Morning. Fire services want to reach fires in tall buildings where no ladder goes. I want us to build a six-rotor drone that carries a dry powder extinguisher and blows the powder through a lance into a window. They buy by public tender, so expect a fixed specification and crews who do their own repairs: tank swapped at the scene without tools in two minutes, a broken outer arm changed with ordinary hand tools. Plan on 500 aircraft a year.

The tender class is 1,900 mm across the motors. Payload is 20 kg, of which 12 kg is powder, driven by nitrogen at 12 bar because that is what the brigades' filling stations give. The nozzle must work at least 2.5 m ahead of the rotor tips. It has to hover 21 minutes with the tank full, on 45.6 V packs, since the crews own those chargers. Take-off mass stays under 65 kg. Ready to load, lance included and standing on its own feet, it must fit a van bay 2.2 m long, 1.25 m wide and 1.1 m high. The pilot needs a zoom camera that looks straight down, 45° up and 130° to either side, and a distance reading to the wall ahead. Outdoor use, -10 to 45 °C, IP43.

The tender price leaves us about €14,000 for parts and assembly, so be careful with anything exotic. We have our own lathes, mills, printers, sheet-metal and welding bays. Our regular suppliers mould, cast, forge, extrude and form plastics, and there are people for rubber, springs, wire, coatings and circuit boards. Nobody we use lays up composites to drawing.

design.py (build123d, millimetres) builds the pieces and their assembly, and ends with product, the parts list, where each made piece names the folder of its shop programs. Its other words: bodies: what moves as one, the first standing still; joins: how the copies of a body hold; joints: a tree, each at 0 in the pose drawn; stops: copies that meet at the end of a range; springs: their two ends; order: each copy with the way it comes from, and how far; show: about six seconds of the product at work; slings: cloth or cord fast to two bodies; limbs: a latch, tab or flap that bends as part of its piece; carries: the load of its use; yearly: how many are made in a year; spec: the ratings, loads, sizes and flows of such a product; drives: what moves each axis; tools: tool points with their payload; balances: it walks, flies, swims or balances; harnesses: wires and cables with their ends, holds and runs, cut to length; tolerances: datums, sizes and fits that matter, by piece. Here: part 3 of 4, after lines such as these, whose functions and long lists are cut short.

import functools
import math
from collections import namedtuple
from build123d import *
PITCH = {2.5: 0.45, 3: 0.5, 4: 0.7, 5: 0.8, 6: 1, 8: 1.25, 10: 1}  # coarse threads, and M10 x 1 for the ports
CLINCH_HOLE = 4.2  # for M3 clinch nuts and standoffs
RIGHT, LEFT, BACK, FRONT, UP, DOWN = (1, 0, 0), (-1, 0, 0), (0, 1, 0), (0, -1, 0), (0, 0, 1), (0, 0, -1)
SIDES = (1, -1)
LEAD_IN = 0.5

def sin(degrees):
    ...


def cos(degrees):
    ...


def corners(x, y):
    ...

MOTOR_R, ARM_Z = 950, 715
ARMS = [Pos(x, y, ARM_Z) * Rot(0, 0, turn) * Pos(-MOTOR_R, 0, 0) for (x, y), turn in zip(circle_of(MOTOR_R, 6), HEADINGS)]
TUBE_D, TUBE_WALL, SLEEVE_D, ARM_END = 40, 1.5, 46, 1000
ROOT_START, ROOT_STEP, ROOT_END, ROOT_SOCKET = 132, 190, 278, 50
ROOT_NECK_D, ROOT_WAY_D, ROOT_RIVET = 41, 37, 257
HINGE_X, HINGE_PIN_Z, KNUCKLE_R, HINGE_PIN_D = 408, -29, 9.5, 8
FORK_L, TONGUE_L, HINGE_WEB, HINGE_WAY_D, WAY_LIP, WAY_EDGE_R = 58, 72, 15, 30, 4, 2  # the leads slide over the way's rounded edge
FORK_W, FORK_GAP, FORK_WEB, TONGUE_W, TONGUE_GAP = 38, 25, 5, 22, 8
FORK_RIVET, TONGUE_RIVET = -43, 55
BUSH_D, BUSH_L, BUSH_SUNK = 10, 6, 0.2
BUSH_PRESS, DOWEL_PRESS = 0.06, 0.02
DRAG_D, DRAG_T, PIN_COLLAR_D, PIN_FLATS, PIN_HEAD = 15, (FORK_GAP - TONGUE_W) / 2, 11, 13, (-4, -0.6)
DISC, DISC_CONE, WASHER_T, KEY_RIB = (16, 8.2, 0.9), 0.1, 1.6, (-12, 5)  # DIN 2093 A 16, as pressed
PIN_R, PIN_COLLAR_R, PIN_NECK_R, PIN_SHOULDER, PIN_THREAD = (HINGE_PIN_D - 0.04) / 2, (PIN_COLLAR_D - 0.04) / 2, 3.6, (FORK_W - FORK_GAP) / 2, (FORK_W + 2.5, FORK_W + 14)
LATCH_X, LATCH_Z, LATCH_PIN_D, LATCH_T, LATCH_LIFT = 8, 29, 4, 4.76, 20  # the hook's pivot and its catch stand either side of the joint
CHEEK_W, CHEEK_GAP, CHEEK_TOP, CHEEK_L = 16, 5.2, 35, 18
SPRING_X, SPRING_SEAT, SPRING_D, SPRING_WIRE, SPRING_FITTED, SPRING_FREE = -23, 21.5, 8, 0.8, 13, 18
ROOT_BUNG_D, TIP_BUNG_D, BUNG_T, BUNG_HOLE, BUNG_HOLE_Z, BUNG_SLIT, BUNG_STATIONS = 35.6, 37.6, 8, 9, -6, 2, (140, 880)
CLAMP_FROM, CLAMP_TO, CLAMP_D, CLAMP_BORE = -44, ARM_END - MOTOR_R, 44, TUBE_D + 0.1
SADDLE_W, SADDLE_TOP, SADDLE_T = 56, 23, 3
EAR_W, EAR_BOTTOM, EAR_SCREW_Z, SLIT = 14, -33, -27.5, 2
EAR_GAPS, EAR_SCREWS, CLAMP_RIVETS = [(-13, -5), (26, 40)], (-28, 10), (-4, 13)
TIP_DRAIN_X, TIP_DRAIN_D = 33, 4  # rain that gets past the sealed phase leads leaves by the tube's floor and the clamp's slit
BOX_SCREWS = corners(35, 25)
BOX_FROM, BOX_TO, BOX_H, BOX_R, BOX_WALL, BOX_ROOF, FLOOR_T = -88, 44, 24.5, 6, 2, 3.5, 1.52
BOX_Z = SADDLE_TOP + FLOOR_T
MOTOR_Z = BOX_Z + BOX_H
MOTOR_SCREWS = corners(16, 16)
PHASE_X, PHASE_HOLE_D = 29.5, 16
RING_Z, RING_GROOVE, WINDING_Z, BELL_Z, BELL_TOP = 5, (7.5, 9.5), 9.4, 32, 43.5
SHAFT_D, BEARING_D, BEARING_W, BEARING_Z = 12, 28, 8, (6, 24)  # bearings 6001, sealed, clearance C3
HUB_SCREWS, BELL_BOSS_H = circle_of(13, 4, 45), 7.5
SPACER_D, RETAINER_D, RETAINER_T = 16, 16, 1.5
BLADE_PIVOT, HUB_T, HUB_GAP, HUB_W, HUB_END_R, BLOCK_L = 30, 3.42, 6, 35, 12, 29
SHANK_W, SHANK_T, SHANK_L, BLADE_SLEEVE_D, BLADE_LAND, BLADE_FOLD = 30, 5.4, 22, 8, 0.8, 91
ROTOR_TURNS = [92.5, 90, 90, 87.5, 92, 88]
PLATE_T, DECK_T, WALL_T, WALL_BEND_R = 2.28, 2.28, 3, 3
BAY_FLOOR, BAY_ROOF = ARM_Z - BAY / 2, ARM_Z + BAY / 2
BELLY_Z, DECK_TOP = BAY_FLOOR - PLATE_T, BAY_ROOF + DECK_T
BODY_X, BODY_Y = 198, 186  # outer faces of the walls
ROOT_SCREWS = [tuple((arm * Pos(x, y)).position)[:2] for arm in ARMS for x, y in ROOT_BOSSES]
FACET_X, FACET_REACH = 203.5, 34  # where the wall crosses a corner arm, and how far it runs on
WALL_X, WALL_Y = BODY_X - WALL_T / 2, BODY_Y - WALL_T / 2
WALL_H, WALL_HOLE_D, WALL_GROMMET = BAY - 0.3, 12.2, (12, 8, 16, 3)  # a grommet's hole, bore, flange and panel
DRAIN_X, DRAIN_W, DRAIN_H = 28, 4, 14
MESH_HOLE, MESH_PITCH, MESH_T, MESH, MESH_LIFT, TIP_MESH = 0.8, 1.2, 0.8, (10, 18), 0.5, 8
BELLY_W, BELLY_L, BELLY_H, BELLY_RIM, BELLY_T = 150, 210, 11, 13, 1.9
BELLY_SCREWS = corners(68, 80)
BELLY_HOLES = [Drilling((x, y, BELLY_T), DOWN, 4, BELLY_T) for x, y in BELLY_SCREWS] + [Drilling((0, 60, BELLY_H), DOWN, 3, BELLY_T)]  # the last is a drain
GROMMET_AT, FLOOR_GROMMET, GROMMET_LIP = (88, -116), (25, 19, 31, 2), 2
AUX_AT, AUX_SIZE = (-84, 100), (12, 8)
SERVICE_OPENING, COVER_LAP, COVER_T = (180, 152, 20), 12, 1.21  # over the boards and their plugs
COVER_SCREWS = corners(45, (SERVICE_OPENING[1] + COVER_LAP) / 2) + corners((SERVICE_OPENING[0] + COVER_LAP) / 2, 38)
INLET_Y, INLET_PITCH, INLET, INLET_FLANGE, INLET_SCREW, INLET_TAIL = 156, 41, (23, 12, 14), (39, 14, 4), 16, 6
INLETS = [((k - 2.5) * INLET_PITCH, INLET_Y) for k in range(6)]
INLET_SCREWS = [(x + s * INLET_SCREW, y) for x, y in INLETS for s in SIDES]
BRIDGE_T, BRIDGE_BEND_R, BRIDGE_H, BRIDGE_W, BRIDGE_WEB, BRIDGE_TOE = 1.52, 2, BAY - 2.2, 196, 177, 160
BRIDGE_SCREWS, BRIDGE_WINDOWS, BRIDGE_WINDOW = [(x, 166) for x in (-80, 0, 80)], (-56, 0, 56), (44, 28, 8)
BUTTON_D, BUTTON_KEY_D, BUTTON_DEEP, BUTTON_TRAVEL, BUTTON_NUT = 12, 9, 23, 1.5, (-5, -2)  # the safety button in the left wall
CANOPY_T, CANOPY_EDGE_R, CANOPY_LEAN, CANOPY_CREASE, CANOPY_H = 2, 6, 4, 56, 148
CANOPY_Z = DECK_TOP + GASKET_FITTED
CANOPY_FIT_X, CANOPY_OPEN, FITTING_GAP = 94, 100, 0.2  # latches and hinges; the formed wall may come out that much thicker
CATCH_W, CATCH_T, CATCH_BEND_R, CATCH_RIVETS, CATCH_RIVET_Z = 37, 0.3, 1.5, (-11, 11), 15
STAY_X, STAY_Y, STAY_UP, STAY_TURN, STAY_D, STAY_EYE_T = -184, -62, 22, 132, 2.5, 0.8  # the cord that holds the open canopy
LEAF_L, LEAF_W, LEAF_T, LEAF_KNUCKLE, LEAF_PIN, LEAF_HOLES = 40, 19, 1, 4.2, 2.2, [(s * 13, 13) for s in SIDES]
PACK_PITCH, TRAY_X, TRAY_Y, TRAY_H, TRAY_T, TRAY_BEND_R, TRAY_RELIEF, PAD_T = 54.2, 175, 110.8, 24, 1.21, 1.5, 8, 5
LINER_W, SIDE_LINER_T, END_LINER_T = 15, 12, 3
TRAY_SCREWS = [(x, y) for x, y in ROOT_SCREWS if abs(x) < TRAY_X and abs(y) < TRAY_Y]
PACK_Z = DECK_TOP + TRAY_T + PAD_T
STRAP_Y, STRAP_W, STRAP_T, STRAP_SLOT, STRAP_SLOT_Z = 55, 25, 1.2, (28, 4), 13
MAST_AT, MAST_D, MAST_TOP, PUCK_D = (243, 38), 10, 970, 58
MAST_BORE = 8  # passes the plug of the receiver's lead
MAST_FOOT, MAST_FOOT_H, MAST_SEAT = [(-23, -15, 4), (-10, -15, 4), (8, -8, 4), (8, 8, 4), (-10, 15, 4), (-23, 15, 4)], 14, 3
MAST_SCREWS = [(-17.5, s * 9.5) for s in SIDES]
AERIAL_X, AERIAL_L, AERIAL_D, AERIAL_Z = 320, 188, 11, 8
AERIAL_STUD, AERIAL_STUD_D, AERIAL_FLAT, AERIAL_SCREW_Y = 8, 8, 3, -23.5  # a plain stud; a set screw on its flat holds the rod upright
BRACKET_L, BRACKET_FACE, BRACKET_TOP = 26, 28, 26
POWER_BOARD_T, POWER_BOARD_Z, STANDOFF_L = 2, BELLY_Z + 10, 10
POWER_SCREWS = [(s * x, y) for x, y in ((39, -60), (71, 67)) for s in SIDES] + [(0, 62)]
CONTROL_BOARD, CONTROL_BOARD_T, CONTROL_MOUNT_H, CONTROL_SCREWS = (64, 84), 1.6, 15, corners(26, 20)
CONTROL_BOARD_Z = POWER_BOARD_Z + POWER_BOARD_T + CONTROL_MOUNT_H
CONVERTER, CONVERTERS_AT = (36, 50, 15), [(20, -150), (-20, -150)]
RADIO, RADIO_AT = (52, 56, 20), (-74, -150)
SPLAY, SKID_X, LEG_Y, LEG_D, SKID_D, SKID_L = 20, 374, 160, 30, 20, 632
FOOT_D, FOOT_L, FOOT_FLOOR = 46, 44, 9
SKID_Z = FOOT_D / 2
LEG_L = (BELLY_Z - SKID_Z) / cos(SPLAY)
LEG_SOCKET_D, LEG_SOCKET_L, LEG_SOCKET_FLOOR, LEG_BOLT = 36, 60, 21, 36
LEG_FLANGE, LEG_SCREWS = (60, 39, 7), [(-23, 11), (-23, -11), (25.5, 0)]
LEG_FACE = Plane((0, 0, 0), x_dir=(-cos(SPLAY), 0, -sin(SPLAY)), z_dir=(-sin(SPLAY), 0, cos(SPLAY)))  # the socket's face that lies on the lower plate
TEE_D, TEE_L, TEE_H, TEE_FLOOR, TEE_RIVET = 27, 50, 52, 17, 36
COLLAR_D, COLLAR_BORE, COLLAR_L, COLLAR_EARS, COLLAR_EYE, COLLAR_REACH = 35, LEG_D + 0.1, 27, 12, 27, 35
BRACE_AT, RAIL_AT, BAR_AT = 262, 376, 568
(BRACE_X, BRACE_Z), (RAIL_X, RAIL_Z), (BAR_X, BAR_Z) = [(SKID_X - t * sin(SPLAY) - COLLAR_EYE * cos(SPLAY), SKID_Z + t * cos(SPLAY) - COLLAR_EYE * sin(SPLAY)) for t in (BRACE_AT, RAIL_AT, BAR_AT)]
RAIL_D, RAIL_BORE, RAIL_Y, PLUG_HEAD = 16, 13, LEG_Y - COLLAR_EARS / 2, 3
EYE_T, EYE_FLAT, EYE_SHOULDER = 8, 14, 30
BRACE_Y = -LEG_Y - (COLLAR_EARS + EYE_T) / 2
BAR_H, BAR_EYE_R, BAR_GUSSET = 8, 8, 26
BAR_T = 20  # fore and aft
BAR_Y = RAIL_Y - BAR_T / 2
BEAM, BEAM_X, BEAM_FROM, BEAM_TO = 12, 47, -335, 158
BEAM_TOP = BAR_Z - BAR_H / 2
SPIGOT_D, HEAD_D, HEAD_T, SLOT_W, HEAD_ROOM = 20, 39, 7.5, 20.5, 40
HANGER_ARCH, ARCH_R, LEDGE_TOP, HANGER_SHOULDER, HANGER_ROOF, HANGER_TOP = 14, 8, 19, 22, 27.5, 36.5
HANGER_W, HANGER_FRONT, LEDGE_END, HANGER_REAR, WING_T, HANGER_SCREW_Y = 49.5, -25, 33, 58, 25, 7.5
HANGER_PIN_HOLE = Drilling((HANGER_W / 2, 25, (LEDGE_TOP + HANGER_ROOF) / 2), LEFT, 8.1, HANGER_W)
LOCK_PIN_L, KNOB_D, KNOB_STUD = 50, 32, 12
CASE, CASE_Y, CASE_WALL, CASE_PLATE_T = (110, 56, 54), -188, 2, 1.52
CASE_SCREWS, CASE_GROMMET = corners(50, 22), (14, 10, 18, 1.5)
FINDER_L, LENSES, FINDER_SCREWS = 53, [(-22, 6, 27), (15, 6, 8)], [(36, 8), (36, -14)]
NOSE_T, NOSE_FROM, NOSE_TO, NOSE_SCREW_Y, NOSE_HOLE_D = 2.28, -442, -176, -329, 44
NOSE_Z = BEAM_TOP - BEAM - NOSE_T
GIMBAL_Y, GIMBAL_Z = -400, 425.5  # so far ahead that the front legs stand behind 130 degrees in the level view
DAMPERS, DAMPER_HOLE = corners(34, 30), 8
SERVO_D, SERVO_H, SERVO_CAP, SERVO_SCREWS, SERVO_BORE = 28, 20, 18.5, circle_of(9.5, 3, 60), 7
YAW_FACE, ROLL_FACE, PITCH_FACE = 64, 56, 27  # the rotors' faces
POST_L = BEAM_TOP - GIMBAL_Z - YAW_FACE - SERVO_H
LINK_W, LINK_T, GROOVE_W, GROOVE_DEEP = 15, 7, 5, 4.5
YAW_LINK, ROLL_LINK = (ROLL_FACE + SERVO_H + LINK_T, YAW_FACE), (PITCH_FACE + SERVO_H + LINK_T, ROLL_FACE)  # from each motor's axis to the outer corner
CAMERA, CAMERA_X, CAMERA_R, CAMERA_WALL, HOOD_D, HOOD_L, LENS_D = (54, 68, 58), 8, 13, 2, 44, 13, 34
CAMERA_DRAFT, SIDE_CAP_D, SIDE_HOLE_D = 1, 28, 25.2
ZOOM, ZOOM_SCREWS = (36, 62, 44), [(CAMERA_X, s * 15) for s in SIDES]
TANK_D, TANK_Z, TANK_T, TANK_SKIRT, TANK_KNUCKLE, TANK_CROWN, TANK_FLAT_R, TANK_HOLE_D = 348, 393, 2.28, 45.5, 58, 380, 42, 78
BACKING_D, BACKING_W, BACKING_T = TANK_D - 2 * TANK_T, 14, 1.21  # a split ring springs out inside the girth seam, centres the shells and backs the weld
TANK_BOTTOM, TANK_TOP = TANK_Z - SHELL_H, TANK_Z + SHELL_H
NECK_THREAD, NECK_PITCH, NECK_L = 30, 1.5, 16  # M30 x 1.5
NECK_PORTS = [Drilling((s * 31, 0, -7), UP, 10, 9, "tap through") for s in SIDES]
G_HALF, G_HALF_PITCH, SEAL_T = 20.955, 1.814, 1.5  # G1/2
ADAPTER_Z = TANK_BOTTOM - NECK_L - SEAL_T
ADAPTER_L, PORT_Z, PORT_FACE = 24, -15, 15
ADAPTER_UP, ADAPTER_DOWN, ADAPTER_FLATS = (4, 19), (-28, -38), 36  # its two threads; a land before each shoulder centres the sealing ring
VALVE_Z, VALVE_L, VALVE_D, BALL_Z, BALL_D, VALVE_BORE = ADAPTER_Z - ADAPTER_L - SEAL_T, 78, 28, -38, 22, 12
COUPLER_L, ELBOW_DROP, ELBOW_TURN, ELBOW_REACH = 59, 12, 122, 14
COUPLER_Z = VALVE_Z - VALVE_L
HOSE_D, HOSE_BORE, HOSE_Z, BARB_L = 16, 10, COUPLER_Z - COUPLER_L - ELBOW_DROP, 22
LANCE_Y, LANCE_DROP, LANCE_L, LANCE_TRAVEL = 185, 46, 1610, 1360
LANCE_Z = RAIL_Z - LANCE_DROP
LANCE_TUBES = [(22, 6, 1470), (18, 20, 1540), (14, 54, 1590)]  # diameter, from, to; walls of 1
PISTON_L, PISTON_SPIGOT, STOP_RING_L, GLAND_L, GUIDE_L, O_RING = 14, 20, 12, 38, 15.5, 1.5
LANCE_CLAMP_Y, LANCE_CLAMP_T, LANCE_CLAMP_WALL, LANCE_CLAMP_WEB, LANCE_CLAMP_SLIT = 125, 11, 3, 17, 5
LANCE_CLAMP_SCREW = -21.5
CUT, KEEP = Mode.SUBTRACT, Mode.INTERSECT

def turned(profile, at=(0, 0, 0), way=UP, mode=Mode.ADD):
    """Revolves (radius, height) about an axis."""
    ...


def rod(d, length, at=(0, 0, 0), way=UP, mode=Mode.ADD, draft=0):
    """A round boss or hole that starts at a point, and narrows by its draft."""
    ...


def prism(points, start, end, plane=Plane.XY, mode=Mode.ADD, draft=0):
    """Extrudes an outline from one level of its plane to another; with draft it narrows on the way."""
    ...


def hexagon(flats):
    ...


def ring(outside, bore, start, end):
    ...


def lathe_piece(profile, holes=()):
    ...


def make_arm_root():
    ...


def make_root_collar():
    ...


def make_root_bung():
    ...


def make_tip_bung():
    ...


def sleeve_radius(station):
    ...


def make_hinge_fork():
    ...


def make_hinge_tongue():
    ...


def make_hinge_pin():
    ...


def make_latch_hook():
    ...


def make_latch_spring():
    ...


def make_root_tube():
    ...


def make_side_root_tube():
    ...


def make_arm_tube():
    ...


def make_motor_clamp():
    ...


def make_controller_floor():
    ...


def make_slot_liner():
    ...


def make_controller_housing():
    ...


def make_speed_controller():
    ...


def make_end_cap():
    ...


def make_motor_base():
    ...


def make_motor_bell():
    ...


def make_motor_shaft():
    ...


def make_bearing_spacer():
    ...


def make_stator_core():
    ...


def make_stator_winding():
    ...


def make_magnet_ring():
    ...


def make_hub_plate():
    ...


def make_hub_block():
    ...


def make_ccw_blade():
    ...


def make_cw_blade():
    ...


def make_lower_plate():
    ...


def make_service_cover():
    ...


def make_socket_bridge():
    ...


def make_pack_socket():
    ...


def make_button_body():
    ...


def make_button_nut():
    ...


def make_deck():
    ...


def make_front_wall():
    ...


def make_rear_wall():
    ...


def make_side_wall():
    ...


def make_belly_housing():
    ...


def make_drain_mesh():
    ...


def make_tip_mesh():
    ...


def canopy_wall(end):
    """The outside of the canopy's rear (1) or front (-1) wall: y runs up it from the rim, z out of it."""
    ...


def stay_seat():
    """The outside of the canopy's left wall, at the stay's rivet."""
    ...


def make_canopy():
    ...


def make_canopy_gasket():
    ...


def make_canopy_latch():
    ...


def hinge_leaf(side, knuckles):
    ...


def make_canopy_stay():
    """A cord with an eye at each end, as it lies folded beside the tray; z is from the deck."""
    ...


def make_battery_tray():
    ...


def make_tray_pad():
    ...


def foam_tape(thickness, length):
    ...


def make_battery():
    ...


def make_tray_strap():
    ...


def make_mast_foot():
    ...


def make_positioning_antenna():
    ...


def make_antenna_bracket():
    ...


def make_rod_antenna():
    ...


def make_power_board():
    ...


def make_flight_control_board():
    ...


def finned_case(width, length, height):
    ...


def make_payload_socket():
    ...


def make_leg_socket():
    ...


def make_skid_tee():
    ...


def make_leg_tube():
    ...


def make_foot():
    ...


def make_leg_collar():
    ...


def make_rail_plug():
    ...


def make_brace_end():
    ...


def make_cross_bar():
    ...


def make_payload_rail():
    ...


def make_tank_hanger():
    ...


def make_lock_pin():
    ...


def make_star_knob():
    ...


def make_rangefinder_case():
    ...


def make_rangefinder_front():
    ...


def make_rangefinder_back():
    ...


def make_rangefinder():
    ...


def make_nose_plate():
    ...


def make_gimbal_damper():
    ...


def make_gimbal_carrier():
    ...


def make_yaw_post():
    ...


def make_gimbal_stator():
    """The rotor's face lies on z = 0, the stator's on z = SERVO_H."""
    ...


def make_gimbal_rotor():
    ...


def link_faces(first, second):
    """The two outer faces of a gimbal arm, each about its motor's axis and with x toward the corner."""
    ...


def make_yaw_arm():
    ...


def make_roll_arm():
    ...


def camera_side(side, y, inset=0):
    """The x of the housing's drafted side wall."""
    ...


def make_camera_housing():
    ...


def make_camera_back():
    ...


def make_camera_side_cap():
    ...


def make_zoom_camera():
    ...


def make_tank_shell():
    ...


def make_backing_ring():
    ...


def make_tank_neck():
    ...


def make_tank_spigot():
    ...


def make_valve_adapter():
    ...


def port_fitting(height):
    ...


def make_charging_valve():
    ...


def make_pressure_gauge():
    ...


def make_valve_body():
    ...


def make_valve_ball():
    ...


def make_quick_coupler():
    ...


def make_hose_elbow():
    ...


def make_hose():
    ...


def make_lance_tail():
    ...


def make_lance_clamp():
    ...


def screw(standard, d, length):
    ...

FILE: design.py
def make_lock_nut(d=5):
    flats, body, high = {5: (8, 4.7, 6.2), 8: (13, 6.8, 9.2)}[d]
    with BuildPart() as nut:  # ISO 7040
        prism(hexagon(flats), 0, body)
        turned([(0, body), (0.47 * flats, body), (0.4 * flats, high), (0, high)])
        rod(d, high, mode=CUT)
    return nut.part


def set_screw(d, length):
    with BuildPart() as part:  # ISO 4026
        turned([(0, -length), (0.38 * d, -length), (d / 2, 0.12 * d - length), (d / 2, 0), (0, 0)])
        prism(hexagon(d / 2), -0.6 * d, 0, mode=CUT)
    return part.part


def make_clinch_nut():
    return lathe_piece([(1.5, -0.9), (CLINCH_HOLE / 2, -0.9), (CLINCH_HOLE / 2, 0), (3.15, 0), (3.15, 1.5), (1.5, 1.5)])


def blind_rivet(d, grip):
    return lathe_piece([(0, 0.35 * d), (d / 2, 0.3 * d), (d, 0.12 * d), (d, 0), (d / 2, 0), (d / 2, -grip), (0.7 * d, -grip - 0.3), (0.54 * d, -grip - 0.8 * d), (0, -grip - 0.8 * d)])


def dowel(d, length):
    return lathe_piece([(0, 0), (0.4 * d, 0), (d / 2, 0.1 * d), (d / 2, length - 0.1 * d), (0.4 * d, length), (0, length)])


def make_disc_spring():
    outside, bore, thickness = DISC
    return lathe_piece([(outside / 2, 0), (outside / 2, thickness), (bore / 2, DISC_CONE + thickness), (bore / 2, DISC_CONE)])


def make_hinge_bush():
    r, skin = HINGE_PIN_D / 2 + 0.01, (BUSH_D + BUSH_PRESS) / 2
    return lathe_piece([(r, -BUSH_L), (skin - 0.3, -BUSH_L), (skin, LEAD_IN - BUSH_L), (skin, 0), (r, 0)])


def grommet(hole, bore, flange, panel):
    """The panel's outer face lies on z = 0."""
    with BuildPart() as part:
        for z in (0, -panel - GROMMET_LIP):
            rod(flange, GROMMET_LIP, (0, 0, z))
        fillet(part.edges(), 0.4 * GROMMET_LIP)
        rod(hole, panel, way=DOWN)
        rod(bore, panel + 2 * GROMMET_LIP, (0, 0, GROMMET_LIP), DOWN, CUT)
        fillet(part.edges().filter_by(GeomType.CIRCLE).filter_by(lambda e: abs(e.radius - bore / 2) < 0.01), 0.2 * GROMMET_LIP)
    return part.part


def o_ring(bore):
    with BuildPart() as part:
        Torus((bore + O_RING) / 2, O_RING / 2)
    return part.part


def tube(outside, bore, length):
    return lathe_piece(ring(outside, bore, 0, length))


# ======== The pieces, where their copies lie, and what they move with
Piece = namedtuple("Piece", "make places body entry")
PIECES = {}


def made(name, make, material, finish, places, body="frame", **more):
    PIECES[name] = Piece(make, places, body, {"folder": name.lower().replace(" ", "_"), "material": material, "finish": finish, **more})


def bought(name, make, what, places, body="frame", **more):
    PIECES[name] = Piece(make, places, body, {"bought": what, **more})

def screws(name, standard, d, length, places, body="frame", finish="blackened steel"):
    bought(name, lambda: screw(standard, d, length), f"{standard} M{d}x{length}", places, body, finish=finish)


def rivets(name, d, length, grip, places, body="frame"):
    bought(name, lambda: blind_rivet(d, grip), f"blind rivet {d} x {length}, dome, aluminium", places, body, material="aluminium AlMg3.5", finish="aluminium", grams=0.15 * d, set=True)


def tube_rivets(name, grip, places, body="frame"):
    """Set wet, in sealant. Their tails fold out wide behind the laminate, and their shanks don't swell in it."""
    bought(name, lambda: blind_rivet(4, grip), "bulbing blind rivet for composites 4 x 8, dome, stainless A4", places, body, material="stainless steel 316", finish="stainless steel", grams=1.3, set=True)


def carbon(name, make, outside, bore, length, places, body="frame", finish="#2b2b2d plastic"):
    """The tubes come cut and drilled."""
    grams = round(math.pi / 4 * (outside ** 2 - bore ** 2) * length * 0.00155, 1)
    bought(name, make or (lambda: tube(outside, bore, length)), f"roll-wrapped carbon fibre tube {outside} x {bore}, cut to {length:.0f}", places, body, material="carbon fibre", finish=finish, grams=grams)


def grommets(name, sizes, grams, place, finish="black rubber"):
    hole, bore, _, panel = sizes
    bought(name, lambda: grommet(*sizes), f"rubber grommet for a {hole} mm hole, {hole} x {bore}, {panel} mm panel", [place],
           material="rubber", finish=finish, grams=grams, flexible=True)


def thread(d, start, end, male=False, pitch=None):
    return {"male": male, "d": d, "pitch": pitch or PITCH[d], "from": list(start), "to": list(end)}


def at(point, way=UP, x=None):
    """A place: its origin, where its z points, and where its x does."""
    return Plane(point, x_dir=x, z_dir=way).location


def each(frames, places=(Location(),)):
    return [frame * place for frame in frames for place in places]


def across(x, z, half):
    return [at((x, s * half, z), (0, s, 0)) for s in SIDES]


def level(points, z, way=UP):
    return [at((x, y, z), way) for x, y in points]


A380, AL, AL7075, AL5052, STAINLESS = "aluminium A380", "aluminium 6061-T6", "aluminium 7075-T6", "aluminium 5052-H32", "stainless steel 303"
BLACK, ANODISED, BRIGHT, RED = "#242426 paint", "black anodised", "aluminium", "#d8141e paint"
ARM, ROTOR, BLADES, LATCH = ([f"{kind} {k + 1}" for k in range(count)] for kind, count in (("arm", 6), ("rotor", 6), ("blade", 12), ("latch", 6)))

HINGES, MOUNTS = each(ARMS, [Pos(HINGE_X, 0, 0)]), each(ARMS, [Pos(MOTOR_R, 0, 0)])
BOXES, MOTORS = each(MOUNTS, [Pos(0, 0, BOX_Z)]), each(MOUNTS, [Pos(0, 0, MOTOR_Z)])
BELLS = [motor * Rot(0, 0, turn) for motor, turn in zip(MOTORS, ROTOR_TURNS)]
ROOT_TUBES, ROOT_TUBE_L = each(ARMS, [Pos(ROOT_END - ROOT_SOCKET, 0, 0)]), HINGE_X - HINGE_WEB - ROOT_END + ROOT_SOCKET
TUBE_BORE = TUBE_D - 2 * TUBE_WALL
made("Arm root", make_arm_root, A380, BLACK, each(ARMS, [Pos(ROOT_END, 0, 0)]))
made("Root collar", make_root_collar, "rubber EPDM", "black rubber", [arm * at(((FACET_X if k % 3 else WALL_X) + WALL_T / 2, 0, 0), RIGHT, BACK) for k, arm in enumerate(ARMS)])
carbon("Root tube", make_root_tube, TUBE_D, TUBE_BORE, ROOT_TUBE_L, [p for k, p in enumerate(ROOT_TUBES) if k % 3])
carbon("Side root tube", make_side_root_tube, TUBE_D, TUBE_BORE, ROOT_TUBE_L, ROOT_TUBES[::3])
made("Hinge fork", make_hinge_fork, A380, BLACK, HINGES)
tube_rivets("Root rivet", 4.5, each(ARMS, across(ROOT_RIVET, 0, SLEEVE_D / 2)))
tube_rivets("Fork rivet", 4, each(HINGES, across(FORK_RIVET, 0, sleeve_radius(FORK_RIVET + 4))))
made("Hinge tongue", make_hinge_tongue, A380, BLACK, HINGES, ARM)
tube_rivets("Tongue rivet", 3.9, each(HINGES, across(TONGUE_RIVET, 0, sleeve_radius(TONGUE_RIVET - 4))), ARM)
bought("Hinge bush", make_hinge_bush, "plain bush 8 x 10 x 6, steel-backed PTFE, ISO 3547", each(HINGES, across(0, HINGE_PIN_Z, TONGUE_W / 2 - BUSH_SUNK)), ARM,
       material="steel with bronze and PTFE", finish="tinned steel", grams=1.3)
PINS = each(HINGES, [at((0, -FORK_W / 2, HINGE_PIN_Z), BACK, RIGHT)])
made("Hinge pin", make_hinge_pin, "stainless steel 420", "stainless steel", PINS, threads=[thread(HINGE_PIN_D, *[(0, 0, z) for z in PIN_THREAD], True)])
bought("Friction washer", lambda: tube(DRAG_D, HINGE_PIN_D + 0.2, DRAG_T), "friction washer 15 x 8.2 x 1.5, phenolic fabric", each(HINGES, across(0, HINGE_PIN_Z, TONGUE_W / 2)), ARM,
       material="phenolic laminate", finish="#4a3524 plastic", grams=0.25)
bought("Hinge washer", lambda: tube(16, 8.4, WASHER_T), "ISO7089 M8", each(PINS, [Pos(0, 0, FORK_W)]), finish="blackened steel")
bought("Disc spring", make_disc_spring, "disc spring DIN 2093 A, 16 x 8.2 x 0.9, 1010 N", each(PINS, [Pos(0, 0, FORK_W + WASHER_T + k * DISC[2]) for k in range(2)]),
       material="stainless spring steel", finish="blackened steel", grams=1.05)
bought("Hinge nut", lambda: make_lock_nut(8), "ISO7040 M8", each(PINS, [Pos(0, 0, FORK_W + WASHER_T + 2 * DISC[2] + DISC_CONE)]), finish="blackened steel")
made("Latch hook", make_latch_hook, AL7075, "red anodised", HINGES, LATCH)
made("Latch spring", make_latch_spring, "stainless steel 304", "stainless steel", each(HINGES, [Pos(SPRING_X, 0, SPRING_SEAT)]))
bought("Latch pivot", lambda: dowel(LATCH_PIN_D, CHEEK_W), "ISO2338 4x16", each(HINGES, [at((-LATCH_X, -CHEEK_W / 2, LATCH_Z), BACK)]))
bought("Catch pin", lambda: dowel(LATCH_PIN_D, CHEEK_W), "ISO2338 4x16", each(HINGES, [at((LATCH_X, -CHEEK_W / 2, LATCH_Z), BACK)]), ARM)
carbon("Arm tube", make_arm_tube, TUBE_D, TUBE_BORE, ARM_END - HINGE_X - HINGE_WEB, each(HINGES, [Pos(HINGE_WEB, 0, 0)]), ARM)
made("Motor clamp", make_motor_clamp, AL, BRIGHT, MOUNTS, ARM)
screws("Clamp screw, thread lock", "ISO4762", 4, 14, each(MOUNTS, [at((x, -EAR_W / 2, EAR_SCREW_Z), FRONT) for x in EAR_SCREWS]), ARM, "stainless steel")
tube_rivets("Clamp rivet", 3.5, each(MOUNTS, [p for x in CLAMP_RIVETS for p in across(x, 0, CLAMP_D / 2)]), ARM)
made("End cap", make_end_cap, "ASA", "#c9cacc plastic", each(ARMS, [at((ARM_END, 0, 0), RIGHT)]), ARM)
bought("Tip mesh", make_tip_mesh, "woven stainless mesh, 0.8 mm openings, 0.4 mm wire, cut to 8 x 8", each(MOUNTS, [Pos(TIP_DRAIN_X, 0, 0)]), ARM, material="stainless steel", finish="stainless steel", grams=0.1)
made("Controller floor", make_controller_floor, AL5052, ANODISED, each(MOUNTS, [Pos(0, 0, SADDLE_TOP)]), ARM)
bought("Slot liner", make_slot_liner, "silicone sleeve 32 x 34, cut to 10", MOUNTS, ARM, material="silicone rubber", finish="black rubber", grams=1.2)
for name, make, station, body in zip(("Root bung", "Tip bung"), (make_root_bung, make_tip_bung), BUNG_STATIONS, ("frame", ARM)):
    made(name, make, "foam", "black foam", each(ARMS, [at((station - BUNG_T / 2, 0, 0), RIGHT, BACK)]), body)
made("Controller housing", make_controller_housing, A380, BRIGHT, BOXES, ARM)
screws("Housing screw, thread lock", "ISO4762", 3, 10, each(MOUNTS, level(BOX_SCREWS, SADDLE_TOP - SADDLE_T, DOWN)), ARM)
bought("Speed controller", make_speed_controller, "potted sensorless brushless speed controller, 6 to 12 cells, 120 A, opto-isolated throttle input", BOXES, ARM, material="potted board", finish="#1c4a2e plastic", grams=85)

MOTOR_SET = "frameless brushless outrunner motor 9616, 100 KV, 36 slots, 42 magnets, 45.6 V, 3000 W"
made("Motor base", make_motor_base, A380, BLACK, MOTORS, ARM)
screws("Motor screw, thread lock", "ISO7380", 4, 12, each(MOTORS, level(MOTOR_SCREWS, -BOX_ROOF, DOWN)), ARM)
bought("Phase bush", lambda: tube(PHASE_HOLE_D, PHASE_HOLE_D - 2, 8), "silicone sleeve 14 x 16, cut to 8", each(MOTORS, [Pos(PHASE_X, 0, -BOX_ROOF - 1)]), ARM,
       material="silicone rubber", finish="black rubber", grams=0.4)
bought("Motor stator", make_stator_core, MOTOR_SET, MOTORS, ARM, material="electrical steel", finish="#56702c paint", grams=260)
bought("Motor winding", make_stator_winding, MOTOR_SET, MOTORS, ARM, material="copper", finish="copper", grams=125)
bought("Motor rotor", make_magnet_ring, MOTOR_SET, MOTORS, ROTOR, material="steel with magnets", finish="#38383a paint", grams=165)
made("Motor bell", make_motor_bell, A380, "#77787b paint", BELLS, ROTOR)
made("Motor shaft", make_motor_shaft, STAINLESS, "stainless steel", MOTORS, ROTOR)
BEARINGS = each(MOTORS, [Pos(0, 0, z) for z in BEARING_Z])
bought("Bearing outer ring", lambda: tube(BEARING_D, 17.3, BEARING_W), "BEARING 6001", BEARINGS, ARM)
bought("Bearing inner ring", lambda: tube(17.1, SHAFT_D, BEARING_W), "BEARING 6001", BEARINGS, ROTOR)
made("Bearing spacer", make_bearing_spacer, AL, BRIGHT, each(MOTORS, [Pos(0, 0, BEARING_Z[0] + BEARING_W)]), ROTOR)
bought("Shaft retainer", lambda: tube(RETAINER_D, 4.3, RETAINER_T), "penny washer M4, 16 x 1.5, stainless", each(MOTORS, [Pos(0, 0, BEARING_Z[0] - RETAINER_T)]), ROTOR,
       material="stainless steel", finish="stainless steel", grams=2.2)
screws("Retainer screw, thread lock", "ISO7380", 4, 10, each(MOTORS, [at((0, 0, BEARING_Z[0] - RETAINER_T), DOWN)]), ROTOR)

HUBS, HUB_H = each(BELLS, [Pos(0, 0, BELL_TOP)]), 2 * HUB_T + HUB_GAP
PIVOT_PLACES = [Rot(0, 0, turn) * Pos(BLADE_PIVOT, 0, 0) for turn in (0, 180)]
PIVOTS, BLADE_PLACES = each(HUBS, PIVOT_PLACES), each(PIVOT_PLACES, [Pos(0, 0, HUB_T + SHANK_T / 2)])
made("Hub plate", make_hub_plate, AL7075, ANODISED, each(HUBS, [Pos(0, 0, 0), Pos(0, 0, HUB_T + HUB_GAP)]), ROTOR)
made("Hub block", make_hub_block, AL, ANODISED, each(HUBS, [Pos(0, 0, HUB_T)]), ROTOR)
screws("Hub screw, thread lock", "ISO7380", 4, 20, each(HUBS, level(HUB_SCREWS, HUB_H)), ROTOR)
for odd, (hand, sense, make) in enumerate((("CCW", "anticlockwise", make_ccw_blade), ("CW", "clockwise", make_cw_blade))):
    bought(f"{hand} propeller blade", make, f"carbon fibre folding propeller blade 34 x 11.2 inch, {sense}, with bonded steel root bush, from a balanced pair", each(HUBS[odd::2], BLADE_PLACES),
           [b for k, b in enumerate(BLADES) if k // 2 % 2 == odd], material="carbon fibre", finish="#3a3a3c plastic", grams=95)
bought("Pivot sleeve", lambda: tube(BLADE_SLEEVE_D, 5.2, HUB_GAP), "spacer sleeve 8 x 5.2 x 6, stainless", each(PIVOTS, [Pos(0, 0, HUB_T)]), ROTOR, material="stainless steel", finish="stainless steel", grams=1.4)
bought("Wave washer", lambda: tube(16, 8.4, HUB_GAP - SHANK_T), "single-wave spring washer 16 x 8.4 x 0.3, 1.6 high when free, 38 N a mm", each(PIVOTS, [Pos(0, 0, HUB_T + SHANK_T)]), ROTOR,
       material="stainless spring steel", finish="stainless steel", grams=0.35)
screws("Pivot bolt", "ISO7380", 5, 20, each(PIVOTS, [Pos(0, 0, HUB_H)]), ROTOR)
bought("Pivot nut", make_lock_nut, "ISO7040 M5", each(PIVOTS, [at((0, 0, 0), DOWN)]), ROTOR)

made("Lower plate", make_lower_plate, AL7075, "#e6e6e8 paint", [Pos(0, 0, BELLY_Z)])
made("Deck", make_deck, AL7075, BLACK, [Pos(0, 0, BAY_ROOF)])
made("Front wall", make_front_wall, "ASA", "#1c1c1e plastic", [Pos(0, 0, BAY_FLOOR) * Rot(0, 0, 180)])
made("Rear wall", make_rear_wall, "ASA", "#1c1c1e plastic", [Pos(0, 0, BAY_FLOOR)])
made("Side wall", make_side_wall, "ASA", "#1c1c1e plastic", [Pos(0, 0, BAY_FLOOR) * Rot(0, 0, turn) for turn in (0, 180)])
screws("Plate screw, thread lock", "ISO7380", 4, 12, level(ROOT_SCREWS, BELLY_Z, DOWN))
screws("Deck screw, thread lock", "ISO7380", 4, 12, [Pos(*p, DECK_TOP + TRAY_T * (p in TRAY_SCREWS)) for p in ROOT_SCREWS])
made("Belly housing", make_belly_housing, "ASA", "#e6e6e8 plastic", [at((0, 0, BELLY_Z), DOWN, RIGHT)])
bought("Drain mesh", make_drain_mesh, "woven stainless mesh, 0.8 mm openings, 0.4 mm wire, cut to 10 x 18",
       [*[at((s * DRAIN_X, WALL_T - BODY_Y, BAY_FLOOR + MESH_LIFT + MESH[1] / 2), BACK, RIGHT) for s in SIDES],
        at((0, 0, BELLY_Z), DOWN, RIGHT) * Pos(0, BELLY_HOLES[-1].at[1], BELLY_H - BELLY_T - MESH_T)], material="stainless steel", finish="stainless steel", grams=0.3)
bought("Clinch nut", make_clinch_nut, "CLINCH M3", level(BELLY_SCREWS, BAY_FLOOR))
grommets("Floor grommet", FLOOR_GROMMET, 2.99, at((*GROMMET_AT, BELLY_Z + (PLATE_T - FLOOR_GROMMET[3]) / 2), DOWN), finish="#b9babc rubber")
grommets("Wall grommet", WALL_GROMMET, 1.03, at((BODY_X, MAST_AT[1], ARM_Z), RIGHT))
BUTTON, BUTTON_AT = "panel push button 12 mm, momentary, flush, 2 A", at((-BODY_X, -MAST_AT[1], ARM_Z), LEFT, UP)
bought("Safety button body", make_button_body, BUTTON, [BUTTON_AT], material="stainless steel 304", finish="stainless steel", grams=5, threads=[thread(BUTTON_D, (0, 0, 0), (0, 0, -12), True, 0.75)])
bought("Safety button", lambda: lathe_piece(ring(BUTTON_KEY_D, 0, -1, 1.8)), BUTTON, [BUTTON_AT], "safety button", material="stainless steel 304", finish="stainless steel", grams=0.8)
bought("Safety button nut", make_button_nut, BUTTON, [BUTTON_AT * Pos(0, 0, -WALL_T - BUTTON_NUT[1])], material="nickel brass", finish="nickel", grams=1.1,
       threads=[thread(BUTTON_D, *[(0, 0, z) for z in BUTTON_NUT], pitch=0.75)])
made("Service cover", make_service_cover, AL5052, ANODISED, [Pos(0, 0, DECK_TOP)])
bought("Cover nut", make_clinch_nut, "CLINCH M3", level(COVER_SCREWS, BAY_ROOF, DOWN))
screws("Cover screw, nylon patch lock", "ISO7380", 3, 6, level(COVER_SCREWS, DECK_TOP + COVER_T))
screws("Belly screw, nylon patch lock", "ISO7380", 3, 6, level(BELLY_SCREWS, BELLY_Z - BELLY_T, DOWN), finish="stainless steel")

LID = Pos(0, 0, CANOPY_Z)
CATCHES, LEAVES = ([LID * canopy_wall(end).location * Pos(s * CANOPY_FIT_X, 0, FITTING_GAP) for s in SIDES] for end in (-1, 1))
KNUCKLES = each(LEAVES, [Pos(0, 0, LEAF_KNUCKLE / 2)])
FIXED_LEAVES = each(KNUCKLES, [Rot(CANOPY_LEAN, 0, 0)])
BUTT_HINGE = "butt hinge 40 x 38 x 1, stainless"
made("Canopy", make_canopy, "ASA", "#e0101c plastic", [LID], "canopy")
made("Canopy gasket", make_canopy_gasket, "foam", "black foam", [Pos(0, 0, DECK_TOP)])
made("Canopy latch", make_canopy_latch, "stainless spring steel 301", "stainless steel", CATCHES, "canopy", flexible=True)
rivets("Latch rivet", 3, 6, CANOPY_T + FITTING_GAP + CATCH_T, each(CATCHES, [Pos(x, CATCH_RIVET_Z, CATCH_T) for x in CATCH_RIVETS]), "canopy")
bought("Canopy hinge fixed leaf", lambda: hinge_leaf(-1, [(-LEAF_L / 2, -7), (7, LEAF_L / 2)]), BUTT_HINGE, FIXED_LEAVES, material="stainless steel", finish="stainless steel", grams=8)
bought("Canopy hinge moving leaf", lambda: hinge_leaf(1, [(-6.9, 6.9)]), BUTT_HINGE, KNUCKLES, "canopy", material="stainless steel", finish="stainless steel", grams=6.5)
rivets("Canopy rivet", 3, 6, CANOPY_T + FITTING_GAP + LEAF_T, each(LEAVES, level(LEAF_HOLES, LEAF_T)), "canopy")
rivets("Wall rivet", 3, 8, WALL_T + FITTING_GAP + LEAF_T, each(FIXED_LEAVES, level([(x, -y) for x, y in LEAF_HOLES], LEAF_T - LEAF_KNUCKLE / 2)))
bought("Canopy stay", make_canopy_stay, "polyester cord 2.5 x 400 with two crimped eyes", [Pos(0, 0, DECK_TOP)], material="polyester cord", finish="black fabric", grams=4)
rivets("Lower stay rivet", 3, 6, STAY_EYE_T + DECK_T, [Pos(STAY_X, STAY_Y, DECK_TOP + STAY_EYE_T)])
rivets("Upper stay rivet", 3, 6, CANOPY_T + FITTING_GAP + STAY_EYE_T, [LID * stay_seat().offset(FITTING_GAP).location], "canopy")

PACKS = [Pos((k - 2.5) * PACK_PITCH, 0, PACK_Z) for k in range(6)]
made("Battery tray", make_battery_tray, AL5052, ANODISED, [Pos(0, 0, DECK_TOP)])
made("Tray pad", make_tray_pad, "foam", "black foam", [Pos(0, 0, DECK_TOP + TRAY_T)])
for wall, half, thick, length, turn in (("Side", TRAY_X, SIDE_LINER_T, 70, 0), ("End", TRAY_Y, END_LINER_T, 300, 90)):  # they take up the packs' scatter, and 5% of swelling
    bought(f"{wall} liner", functools.partial(foam_tape, thick, length), f"self-adhesive open-cell foam tape {LINER_W} x {thick}, cut to {length}",
           [Rot(0, 0, turn + side) * Pos(half - TRAY_T, 0, PACK_Z + 1) for side in (0, 180)], material="foam", finish="black foam", grams=round(0.002 * thick * length, 1))
bought("Battery", make_battery, "lithium polymer battery 12S, 45.6 V, 11 Ah, 25C, with protection and thermistor, anti-spark XT90-S lead", PACKS, material="pouch cells", finish="#27354d plastic", grams=2500)
bought("Tray strap", make_tray_strap, "webbing strap 25 mm with cam buckle and flat hooks", [Pos(0, s * STRAP_Y, DECK_TOP) for s in SIDES], material="fabric webbing", finish="black fabric", grams=35, flexible=True)
INLET_SEATS = level(INLETS, BAY_FLOOR + BRIDGE_H - BRIDGE_T)
made("Socket bridge", make_socket_bridge, AL5052, ANODISED, [Pos(0, 0, BAY_FLOOR)])
bought("Bridge nut", make_clinch_nut, "CLINCH M3", level(BRIDGE_SCREWS, BAY_FLOOR + BRIDGE_T))
screws("Bridge screw, thread lock", "ISO7380", 3, 6, level(BRIDGE_SCREWS, BELLY_Z, DOWN), finish="stainless steel")
bought("Pack socket", make_pack_socket, "XT90E-M panel socket, 45 A, 90 A peak", INLET_SEATS, material="PA6", finish="#d9a514 plastic", grams=11,
       threads=[thread(3, (s * INLET_SCREW, 0, 0), (s * INLET_SCREW, 0, -INLET_FLANGE[2])) for s in SIDES])
screws("Socket screw, nylon patch lock", "ISO7380", 3, 6, level(INLET_SCREWS, BAY_FLOOR + BRIDGE_H))

MAST_Z = DECK_TOP + MAST_SEAT
AERIALS = [Pos(s * AERIAL_X, 0, ARM_Z) * Rot(0, 0, 90 + 90 * s) for s in SIDES]  # the right one hangs behind its arm, the left one in front
made("Mast foot", make_mast_foot, AL, ANODISED, [Pos(*MAST_AT, DECK_TOP)])
screws("Mast screw, thread lock", "ISO7380", 3, 10, each([Pos(*MAST_AT)], level(MAST_SCREWS, BAY_ROOF, DOWN)))
carbon("Mast", None, MAST_D, MAST_BORE, MAST_TOP - 18 - MAST_Z, [Pos(*MAST_AT, MAST_Z)])
bought("Positioning antenna", make_positioning_antenna, "GNSS receiver with antenna and compass, 5 V, CAN, with lead and JST GH plug", [Pos(*MAST_AT, MAST_TOP)], material="ASA", finish="#2b2b2d plastic", grams=45)
made("Antenna bracket", make_antenna_bracket, AL, ANODISED, AERIALS)
bought("Rod antenna", make_rod_antenna, "rod antenna 2.4 and 5.8 GHz, 8 mm stud with flat, with lead", each(AERIALS, [Pos(0, -BRACKET_FACE, AERIAL_Z)]), material="ASA", finish="#2b2b2d plastic", grams=20)
bought("Antenna screw, nylon patch lock", lambda: set_screw(4, 12), "ISO4026 M4x12", each(AERIALS, [Pos(0, AERIAL_SCREW_Y, AERIAL_Z + AERIAL_FLAT + 12)]), finish="stainless steel")

made("Power board", make_power_board, "FR4", "black", [Pos(0, 0, POWER_BOARD_Z)])
made("Flight control board", make_flight_control_board, "FR4", "green", [Pos(0, 0, CONTROL_BOARD_Z)])
bought("Board standoff", lambda: tube(4.2, 3, STANDOFF_L), "STANDOFF M3x10", level(POWER_SCREWS, BELLY_Z))
screws("Board screw, thread lock", "ISO7380", 3, 6, level(POWER_SCREWS, POWER_BOARD_Z + POWER_BOARD_T))
bought("Board damper", lambda: tube(7, 3, CONTROL_MOUNT_H), "anti-vibration standoff 7 x 15, M3, two tapped ends", level(CONTROL_SCREWS, POWER_BOARD_Z + POWER_BOARD_T),
       material="brass and elastomer", finish="#c8202a plastic", grams=2, threads=[thread(3, (0, 0, 0), (0, 0, 5)), thread(3, (0, 0, CONTROL_MOUNT_H), (0, 0, CONTROL_MOUNT_H - 5))])
screws("Damper screw, thread lock", "ISO7380", 3, 6, level(CONTROL_SCREWS, POWER_BOARD_Z, DOWN) + level(CONTROL_SCREWS, CONTROL_BOARD_Z + CONTROL_BOARD_T))
for volts, place in zip((12, 5), CONVERTERS_AT):
    bought(f"Converter {volts} V", lambda: finned_case(*CONVERTER), f"potted step-down converter, 60 V to {volts} V, 5 A, short-circuit proof", [Pos(*place, BAY_FLOOR)], material="aluminium", finish=BRIGHT, grams=45)
bought("Radio", lambda: finned_case(*RADIO), "control and video link 2.4 and 5.8 GHz, 12 V, 6 W, for outside antennas", [Pos(*RADIO_AT, BAY_FLOOR)], material="aluminium", finish=ANODISED, grams=90)
bought("Payload socket", make_payload_socket, "XT30 panel socket", [Pos(*AUX_AT, BAY_FLOOR)], material="PA6", finish="#6b4a14 plastic", grams=4)

STANCE = [(s, y) for s in SIDES for y in (-LEG_Y, LEG_Y)]  # right front, right rear, left front, left rear
LEGS = [at((s * SKID_X, y, SKID_Z), (-s * sin(SPLAY), 0, cos(SPLAY)), (-s * cos(SPLAY), 0, -sin(SPLAY))) for s, y in STANCE]
EAR_Y = LEG_Y + COLLAR_EARS / 2


def at_legs(x, y, z, inward=False):
    return [at((s * x, math.copysign(y, end), z), (0, -end if inward else end, 0)) for s, end in STANCE]


made("Leg socket", make_leg_socket, A380, BLACK, each(LEGS, [Pos(0, 0, LEG_L)]))
screws("Leg screw, thread lock", "ISO7380", 4, 10, each(each(PIECES["Leg socket"].places, [LEG_FACE.location]), level(LEG_SCREWS, PLATE_T)))
carbon("Leg tube", make_leg_tube, LEG_D, LEG_D - 2 * TUBE_WALL, LEG_L - LEG_SOCKET_FLOOR - TEE_FLOOR, LEGS)
screws("Leg bolt", "ISO7380", 5, 45, each(LEGS, [at((-LEG_SOCKET_D / 2, 0, LEG_L - LEG_BOLT), LEFT)]))
bought("Leg nut", make_lock_nut, "ISO7040 M5", each(LEGS, [at((LEG_SOCKET_D / 2, 0, LEG_L - LEG_BOLT), RIGHT)]), finish="blackened steel")
made("Skid tee", make_skid_tee, A380, BLACK, LEGS)
tube_rivets("Tee rivet", 4.5, each(LEGS, across(0, TEE_RIVET, LEG_SOCKET_D / 2)))
carbon("Skid", None, SKID_D, SKID_D - 2 * TUBE_WALL, SKID_L, [at((s * SKID_X, -SKID_L / 2, SKID_Z), BACK) for s in SIDES])
made("Skid foot", make_foot, "rubber EPDM", "#2e2e30 rubber", at_legs(SKID_X, SKID_L / 2 + FOOT_FLOOR, SKID_Z, inward=True))
made("Leg collar", make_leg_collar, AL, ANODISED, each(LEGS, [Pos(0, 0, t) for t in (RAIL_AT, BAR_AT)]) + each(LEGS[::2], [Pos(0, 0, BRACE_AT)]))
carbon("Side rail", None, RAIL_D, RAIL_BORE, 2 * (RAIL_Y - PLUG_HEAD), [at((s * RAIL_X, PLUG_HEAD - RAIL_Y, RAIL_Z), BACK) for s in SIDES])
made("Rail plug", make_rail_plug, AL, ANODISED, at_legs(RAIL_X, RAIL_Y, RAIL_Z, inward=True))
screws("Rail screw, thread lock", "ISO4762", 5, 20, at_legs(RAIL_X, EAR_Y, RAIL_Z))
carbon("Cross brace", None, RAIL_D, RAIL_BORE, 2 * (BRACE_X - EYE_SHOULDER), [at((EYE_SHOULDER - BRACE_X, BRACE_Y, BRACE_Z), RIGHT)])
made("Brace end", make_brace_end, AL, ANODISED, [at((s * BRACE_X, BRACE_Y, BRACE_Z), (-s, 0, 0), UP) for s in SIDES])
screws("Brace bolt", "ISO4762", 5, 30, [at((s * BRACE_X, BRACE_Y - EYE_T / 2, BRACE_Z), FRONT) for s in SIDES])
bought("Brace nut", make_lock_nut, "ISO7040 M5", [at((s * BRACE_X, -RAIL_Y, BRACE_Z), BACK) for s in SIDES], finish="blackened steel")

CASE_Z = BEAM_TOP + CASE[2] / 2
CASE_FRONT, CASE_BACK = (at((0, CASE_Y + s * CASE[1] / 2, CASE_Z), (0, s, 0), (-s, 0, 0)) for s in (-1, 1))
made("Cross bar", make_cross_bar, AL7075, ANODISED, [Pos(0, s * BAR_Y, BAR_Z) for s in (-1, 1)])
screws("Bar bolt", "ISO4762", 5, 40, at_legs(BAR_X, EAR_Y, BAR_Z))
bought("Bar nut", make_lock_nut, "ISO7040 M5", at_legs(BAR_X, RAIL_Y - BAR_T, BAR_Z, inward=True), finish="blackened steel")
made("Payload rail", make_payload_rail, AL, ANODISED, [Pos(s * BEAM_X, 0, BEAM_TOP) for s in SIDES])
screws("Payload screw, thread lock", "ISO7380", 4, 20, level(corners(BEAM_X, BAR_Y), BEAM_TOP + BAR_H))
made("Tank hanger", make_tank_hanger, AL, ANODISED, [Pos(0, 0, BEAM_TOP)])
screws("Hanger screw, thread lock", "ISO4762", 4, 30, level(corners(BEAM_X, HANGER_SCREW_Y), BEAM_TOP + HANGER_SHOULDER))
bought("Ball lock pin", make_lock_pin, "ball lock pin 8 x 50, round handle, stainless, 28 kN double shear", [Pos(0, 0, BEAM_TOP) * at(HANGER_PIN_HOLE.at, RIGHT, BACK)],
       material="stainless steel 304", finish="stainless steel", grams=35)
bought("Tank knob", make_star_knob, "star knob 32, M6x12 stud, DIN 6336", [Pos(0, 0, BEAM_TOP + LEDGE_TOP + HEAD_T + KNOB_STUD)], material="PA6 with steel stud", finish="black plastic", grams=15,
       threads=[thread(6, (0, 0, 0), (0, 0, -KNOB_STUD), True)])
made("Rangefinder case", make_rangefinder_case, "aluminium 6063-T6", "#4a4a4c paint", [Pos(0, CASE_Y, CASE_Z)])
made("Rangefinder front", make_rangefinder_front, AL5052, "#4a4a4c paint", [CASE_FRONT])
made("Rangefinder back", make_rangefinder_back, AL5052, "#4a4a4c paint", [CASE_BACK])
bought("Rangefinder", make_rangefinder, "laser rangefinder module, 100 m, 20 x 3 degrees, 12 V, CAN", [CASE_FRONT], material="ABS", finish="#141416 plastic", grams=80,
       threads=[thread(3, (x, y, 0), (x, y, -8)) for x, y in FINDER_SCREWS])
grommets("Case grommet", CASE_GROMMET, 1.06, CASE_BACK)
screws("Case screw, thread lock", "ISO7380", 3, 6, each([CASE_FRONT, CASE_BACK], level(CASE_SCREWS, CASE_PLATE_T)))
screws("Module screw, nylon patch lock", "ISO7380", 3, 6, each([CASE_FRONT], level(FINDER_SCREWS, CASE_PLATE_T)))
screws("Nose screw, thread lock", "ISO7380", 4, 12, level([(s * BEAM_X, NOSE_SCREW_Y) for s in SIDES], NOSE_Z, DOWN))
screws("Case bolt, thread lock", "ISO7380", 4, 20, level([(s * BEAM_X, CASE_Y) for s in SIDES], NOSE_Z, DOWN))

GIMBAL = Pos(0, GIMBAL_Y, GIMBAL_Z)
YAW, ROLL, PITCH_AXIS = each([GIMBAL], [at((0, 0, YAW_FACE), UP, BACK), at((0, ROLL_FACE, 0), BACK, LEFT), at((-PITCH_FACE, 0, 0), LEFT, BACK)])
STATORS = [YAW, GIMBAL * at((0, ROLL_FACE, 0), BACK, UP), PITCH_AXIS]
SERVO = "hollow-shaft brushless gimbal motor 2208 with bearings, magnetic encoder, driver and a stop at 165 degrees each way, 12 V"
made("Nose plate", make_nose_plate, AL7075, ANODISED, [Pos(0, GIMBAL_Y, NOSE_Z)])
bought("Gimbal damper", make_gimbal_damper, "rubber damping ball, 12 mm, for 8 mm holes", each([Pos(0, GIMBAL_Y)], level(DAMPERS, NOSE_Z + NOSE_T)), material="silicone rubber", finish="#55565a rubber", grams=2)
made("Gimbal carrier", make_gimbal_carrier, AL7075, ANODISED, [Pos(0, GIMBAL_Y, BEAM_TOP)])
made("Yaw post", make_yaw_post, AL, "dark grey anodised", [YAW * Pos(0, 0, SERVO_H)])
screws("Post screw, thread lock", "ISO4762", 3, 40, each([YAW], level(SERVO_SCREWS, SERVO_H + POST_L + NOSE_T)))
bought("Gimbal motor stator", make_gimbal_stator, SERVO, STATORS, ["frame", "gimbal yaw", "gimbal roll"], material="aluminium", finish="#3a3a3c paint", grams=22,
       threads=[thread(3, (x, y, SERVO_H), (x, y, SERVO_H - 4.5)) for x, y in SERVO_SCREWS])
bought("Gimbal motor rotor", make_gimbal_rotor, SERVO, [YAW, ROLL, PITCH_AXIS], ["gimbal yaw", "gimbal roll", "camera"], material="aluminium", finish="#3a3a3c paint", grams=18,
       threads=[thread(3, (x, y, 0), (x, y, 4.5)) for x, y in SERVO_SCREWS])
made("Yaw arm", make_yaw_arm, AL, ANODISED, [YAW * link_faces(*YAW_LINK)[0][0].location.inverse()], "gimbal yaw")
made("Roll arm", make_roll_arm, AL, ANODISED, [ROLL * link_faces(*ROLL_LINK)[0][0].location.inverse()], "gimbal roll")
screws("Gimbal rotor screw, thread lock", "ISO7380", 3, 10, each([YAW, ROLL], level(SERVO_SCREWS, -LINK_T, DOWN)), ["gimbal yaw", "gimbal roll"])
screws("Pitch rotor screw, nylon patch lock", "ISO4762", 3, 14, each([GIMBAL], [at((camera_side(-1, y - 2, CAMERA_WALL), y, z), RIGHT) for y, z in SERVO_SCREWS]), "camera")

screws("Gimbal stator screw, thread lock", "ISO7380", 3, 10, each(STATORS[1:], level(SERVO_SCREWS, SERVO_H + LINK_T)), ["gimbal yaw", "gimbal roll"])
made("Camera housing", make_camera_housing, "ASA", "#262628 plastic", [GIMBAL], "camera")
made("Camera back", make_camera_back, "ASA", "#262628 plastic", [GIMBAL], "camera")
made("Camera side cap", make_camera_side_cap, "ASA", "#262628 plastic", [GIMBAL * at((camera_side(1, 0), 0, 0), (cos(CAMERA_DRAFT), -sin(CAMERA_DRAFT), 0))], "camera")
bought("Zoom camera", make_zoom_camera, "zoom camera block, 12 megapixels, 6.7 to 134.5 mm, with inertial sensor, 12 V", [GIMBAL], "camera", material="optics", finish="#101014 plastic", grams=190,
       threads=[thread(3, (x, CAMERA[1] / 2, z), (x, CAMERA[1] / 2 - 6, z)) for x, z in ZOOM_SCREWS])
screws("Camera screw, nylon patch lock", "ISO7380", 3, 6, each([GIMBAL], [at((x, CAMERA[1] / 2 + CAMERA_WALL, z), BACK) for x, z in ZOOM_SCREWS]), "camera")

PORT_THREAD = [thread(10, (0, 0, 0), (0, 0, -7), True)]  # taper threads, set in sealant, drawn parallel
ELBOW, LANCE = Pos(0, 0, HOSE_Z) * Rot(0, 0, ELBOW_TURN), at((-RAIL_X, LANCE_Y, LANCE_Z), FRONT, RIGHT)
VALVE = "quarter-turn actuator (12 V gear motor, limit switches, 2 N m) with ball valve G1/2, 30 bar, PTFE seats"
made("Tank shell", make_tank_shell, "structural steel S355", RED, [Pos(0, 0, TANK_BOTTOM), at((0, 0, TANK_TOP), DOWN)])
made("Backing ring", make_backing_ring, "mild steel S235", "steel", [Pos(0, 0, TANK_Z - BACKING_W / 2)])
made("Tank neck", make_tank_neck, "structural steel S355", RED, [Pos(0, 0, TANK_BOTTOM)], threads=[thread(NECK_THREAD, (0, 0, -NECK_L), (0, 0, 2), pitch=NECK_PITCH)])
made("Tank spigot", make_tank_spigot, "structural steel S355", RED, [Pos(0, 0, TANK_TOP)])
made("Valve adapter", make_valve_adapter, "brass C360", "brass", [Pos(0, 0, ADAPTER_Z)],
     threads=[thread(d, (0, 0, start), (0, 0, end), True, pitch) for d, (start, end), pitch in ((NECK_THREAD, ADAPTER_UP, NECK_PITCH), (G_HALF, ADAPTER_DOWN, G_HALF_PITCH))])
bought("Neck seal", lambda: tube(36, 30.2, SEAL_T), "copper sealing ring 30 x 36 x 1.5", [Pos(0, 0, ADAPTER_Z)], material="copper", finish="copper", grams=4)
bought("Valve seal", lambda: tube(26, 21.2, SEAL_T), "copper sealing ring 21 x 26 x 1.5", [Pos(0, 0, VALVE_Z)], material="copper", finish="copper", grams=2.4)
bought("Charging valve", make_charging_valve, "angled nitrogen charging valve M10x1 with cap", [at((PORT_FACE, 0, ADAPTER_Z + PORT_Z), RIGHT, DOWN)], material="brass", finish="#3a3a3c paint", grams=45, threads=PORT_THREAD)
bought("Pressure gauge", make_pressure_gauge, "extinguisher pressure gauge 23 mm, 0 to 25 bar, M10x1", [at((0, PORT_FACE, ADAPTER_Z + PORT_Z), BACK)], material="brass", finish="chrome", grams=20, threads=PORT_THREAD)
for name, what, port in (("Vent plug", "bleed plug M10x1, 30 bar", NECK_PORTS[0]), ("Burst plug", "bursting disc plug M10x1, 19 bar, 5% tolerance", NECK_PORTS[1])):
    bought(name, lambda: port_fitting(12), what, [Pos(0, 0, TANK_BOTTOM) * at(port.at, DOWN)], material="brass", finish="#3a3a3c paint", grams=14, threads=PORT_THREAD)
bought("Valve body", make_valve_body, VALVE, [Pos(0, 0, VALVE_Z)], material="brass", finish="#3a3a3c paint", grams=420,
       threads=[thread(G_HALF, (0, 0, 0), (0, 0, -14), pitch=G_HALF_PITCH), thread(G_HALF, (0, 0, -VALVE_L), (0, 0, 14 - VALVE_L), pitch=G_HALF_PITCH)])
bought("Valve ball", make_valve_ball, VALVE, [Pos(0, 0, VALVE_Z + BALL_Z)], "valve ball", material="stainless steel", finish="chrome", grams=30)
bought("Quick coupler", make_quick_coupler, "straight-through quick coupler G1/2 with elbow plug, sealed thread, brass", [Pos(0, 0, COUPLER_Z)], material="brass", finish="brass", grams=130,
       threads=[thread(G_HALF, (0, 0, 0), (0, 0, 11), True, G_HALF_PITCH)])
bought("Hose elbow", make_hose_elbow, "straight-through quick coupler G1/2 with elbow plug, sealed thread, brass", [ELBOW], material="nickel-plated brass", finish="stainless steel", grams=45)
bought("Hose", make_hose, "reinforced rubber hose 16 x 10, 20 bar", [Location()], material="rubber EPDM", finish="#b5121f rubber", grams=110, tube=HOSE_D)
bought("Hose ferrule", lambda: tube(17.5, HOSE_D - 0.4, 16), "crimped hose clamp ferrule 16 mm, stainless", [ELBOW * at((ELBOW_REACH + 1, 0, 0), RIGHT), LANCE * Pos(0, 0, -17)],
       material="stainless steel", finish="stainless steel", grams=5)

STAGES = list(zip(("Middle", "Inner"), ("lance middle", "lance inner"), ("frame", "lance middle"), LANCE_TUBES[1:], LANCE_TUBES))
LANCE_CLAMPS = [Pos(-RAIL_X, s * LANCE_CLAMP_Y, RAIL_Z) for s in SIDES]


def on_lance(station):
    return [LANCE * Pos(0, 0, station)]


made("Lance clamp", make_lance_clamp, AL, BRIGHT, LANCE_CLAMPS)
screws("Lance screw, thread lock", "ISO4762", 4, 16, each(LANCE_CLAMPS, [at((-LANCE_CLAMP_WEB / 2, 0, LANCE_CLAMP_SCREW), LEFT)]))
made("Lance tail", make_lance_tail, AL, BRIGHT, [LANCE])
for stage, body, (d, start, end) in zip(("Outer", "Middle", "Inner"), ("frame", "lance middle", "lance inner"), LANCE_TUBES):
    carbon(f"{stage} lance tube", None, d, d - 2, end - start, on_lance(start), body, "#cfcfd2 paint" if body == "frame" else "#2b2b2d plastic")
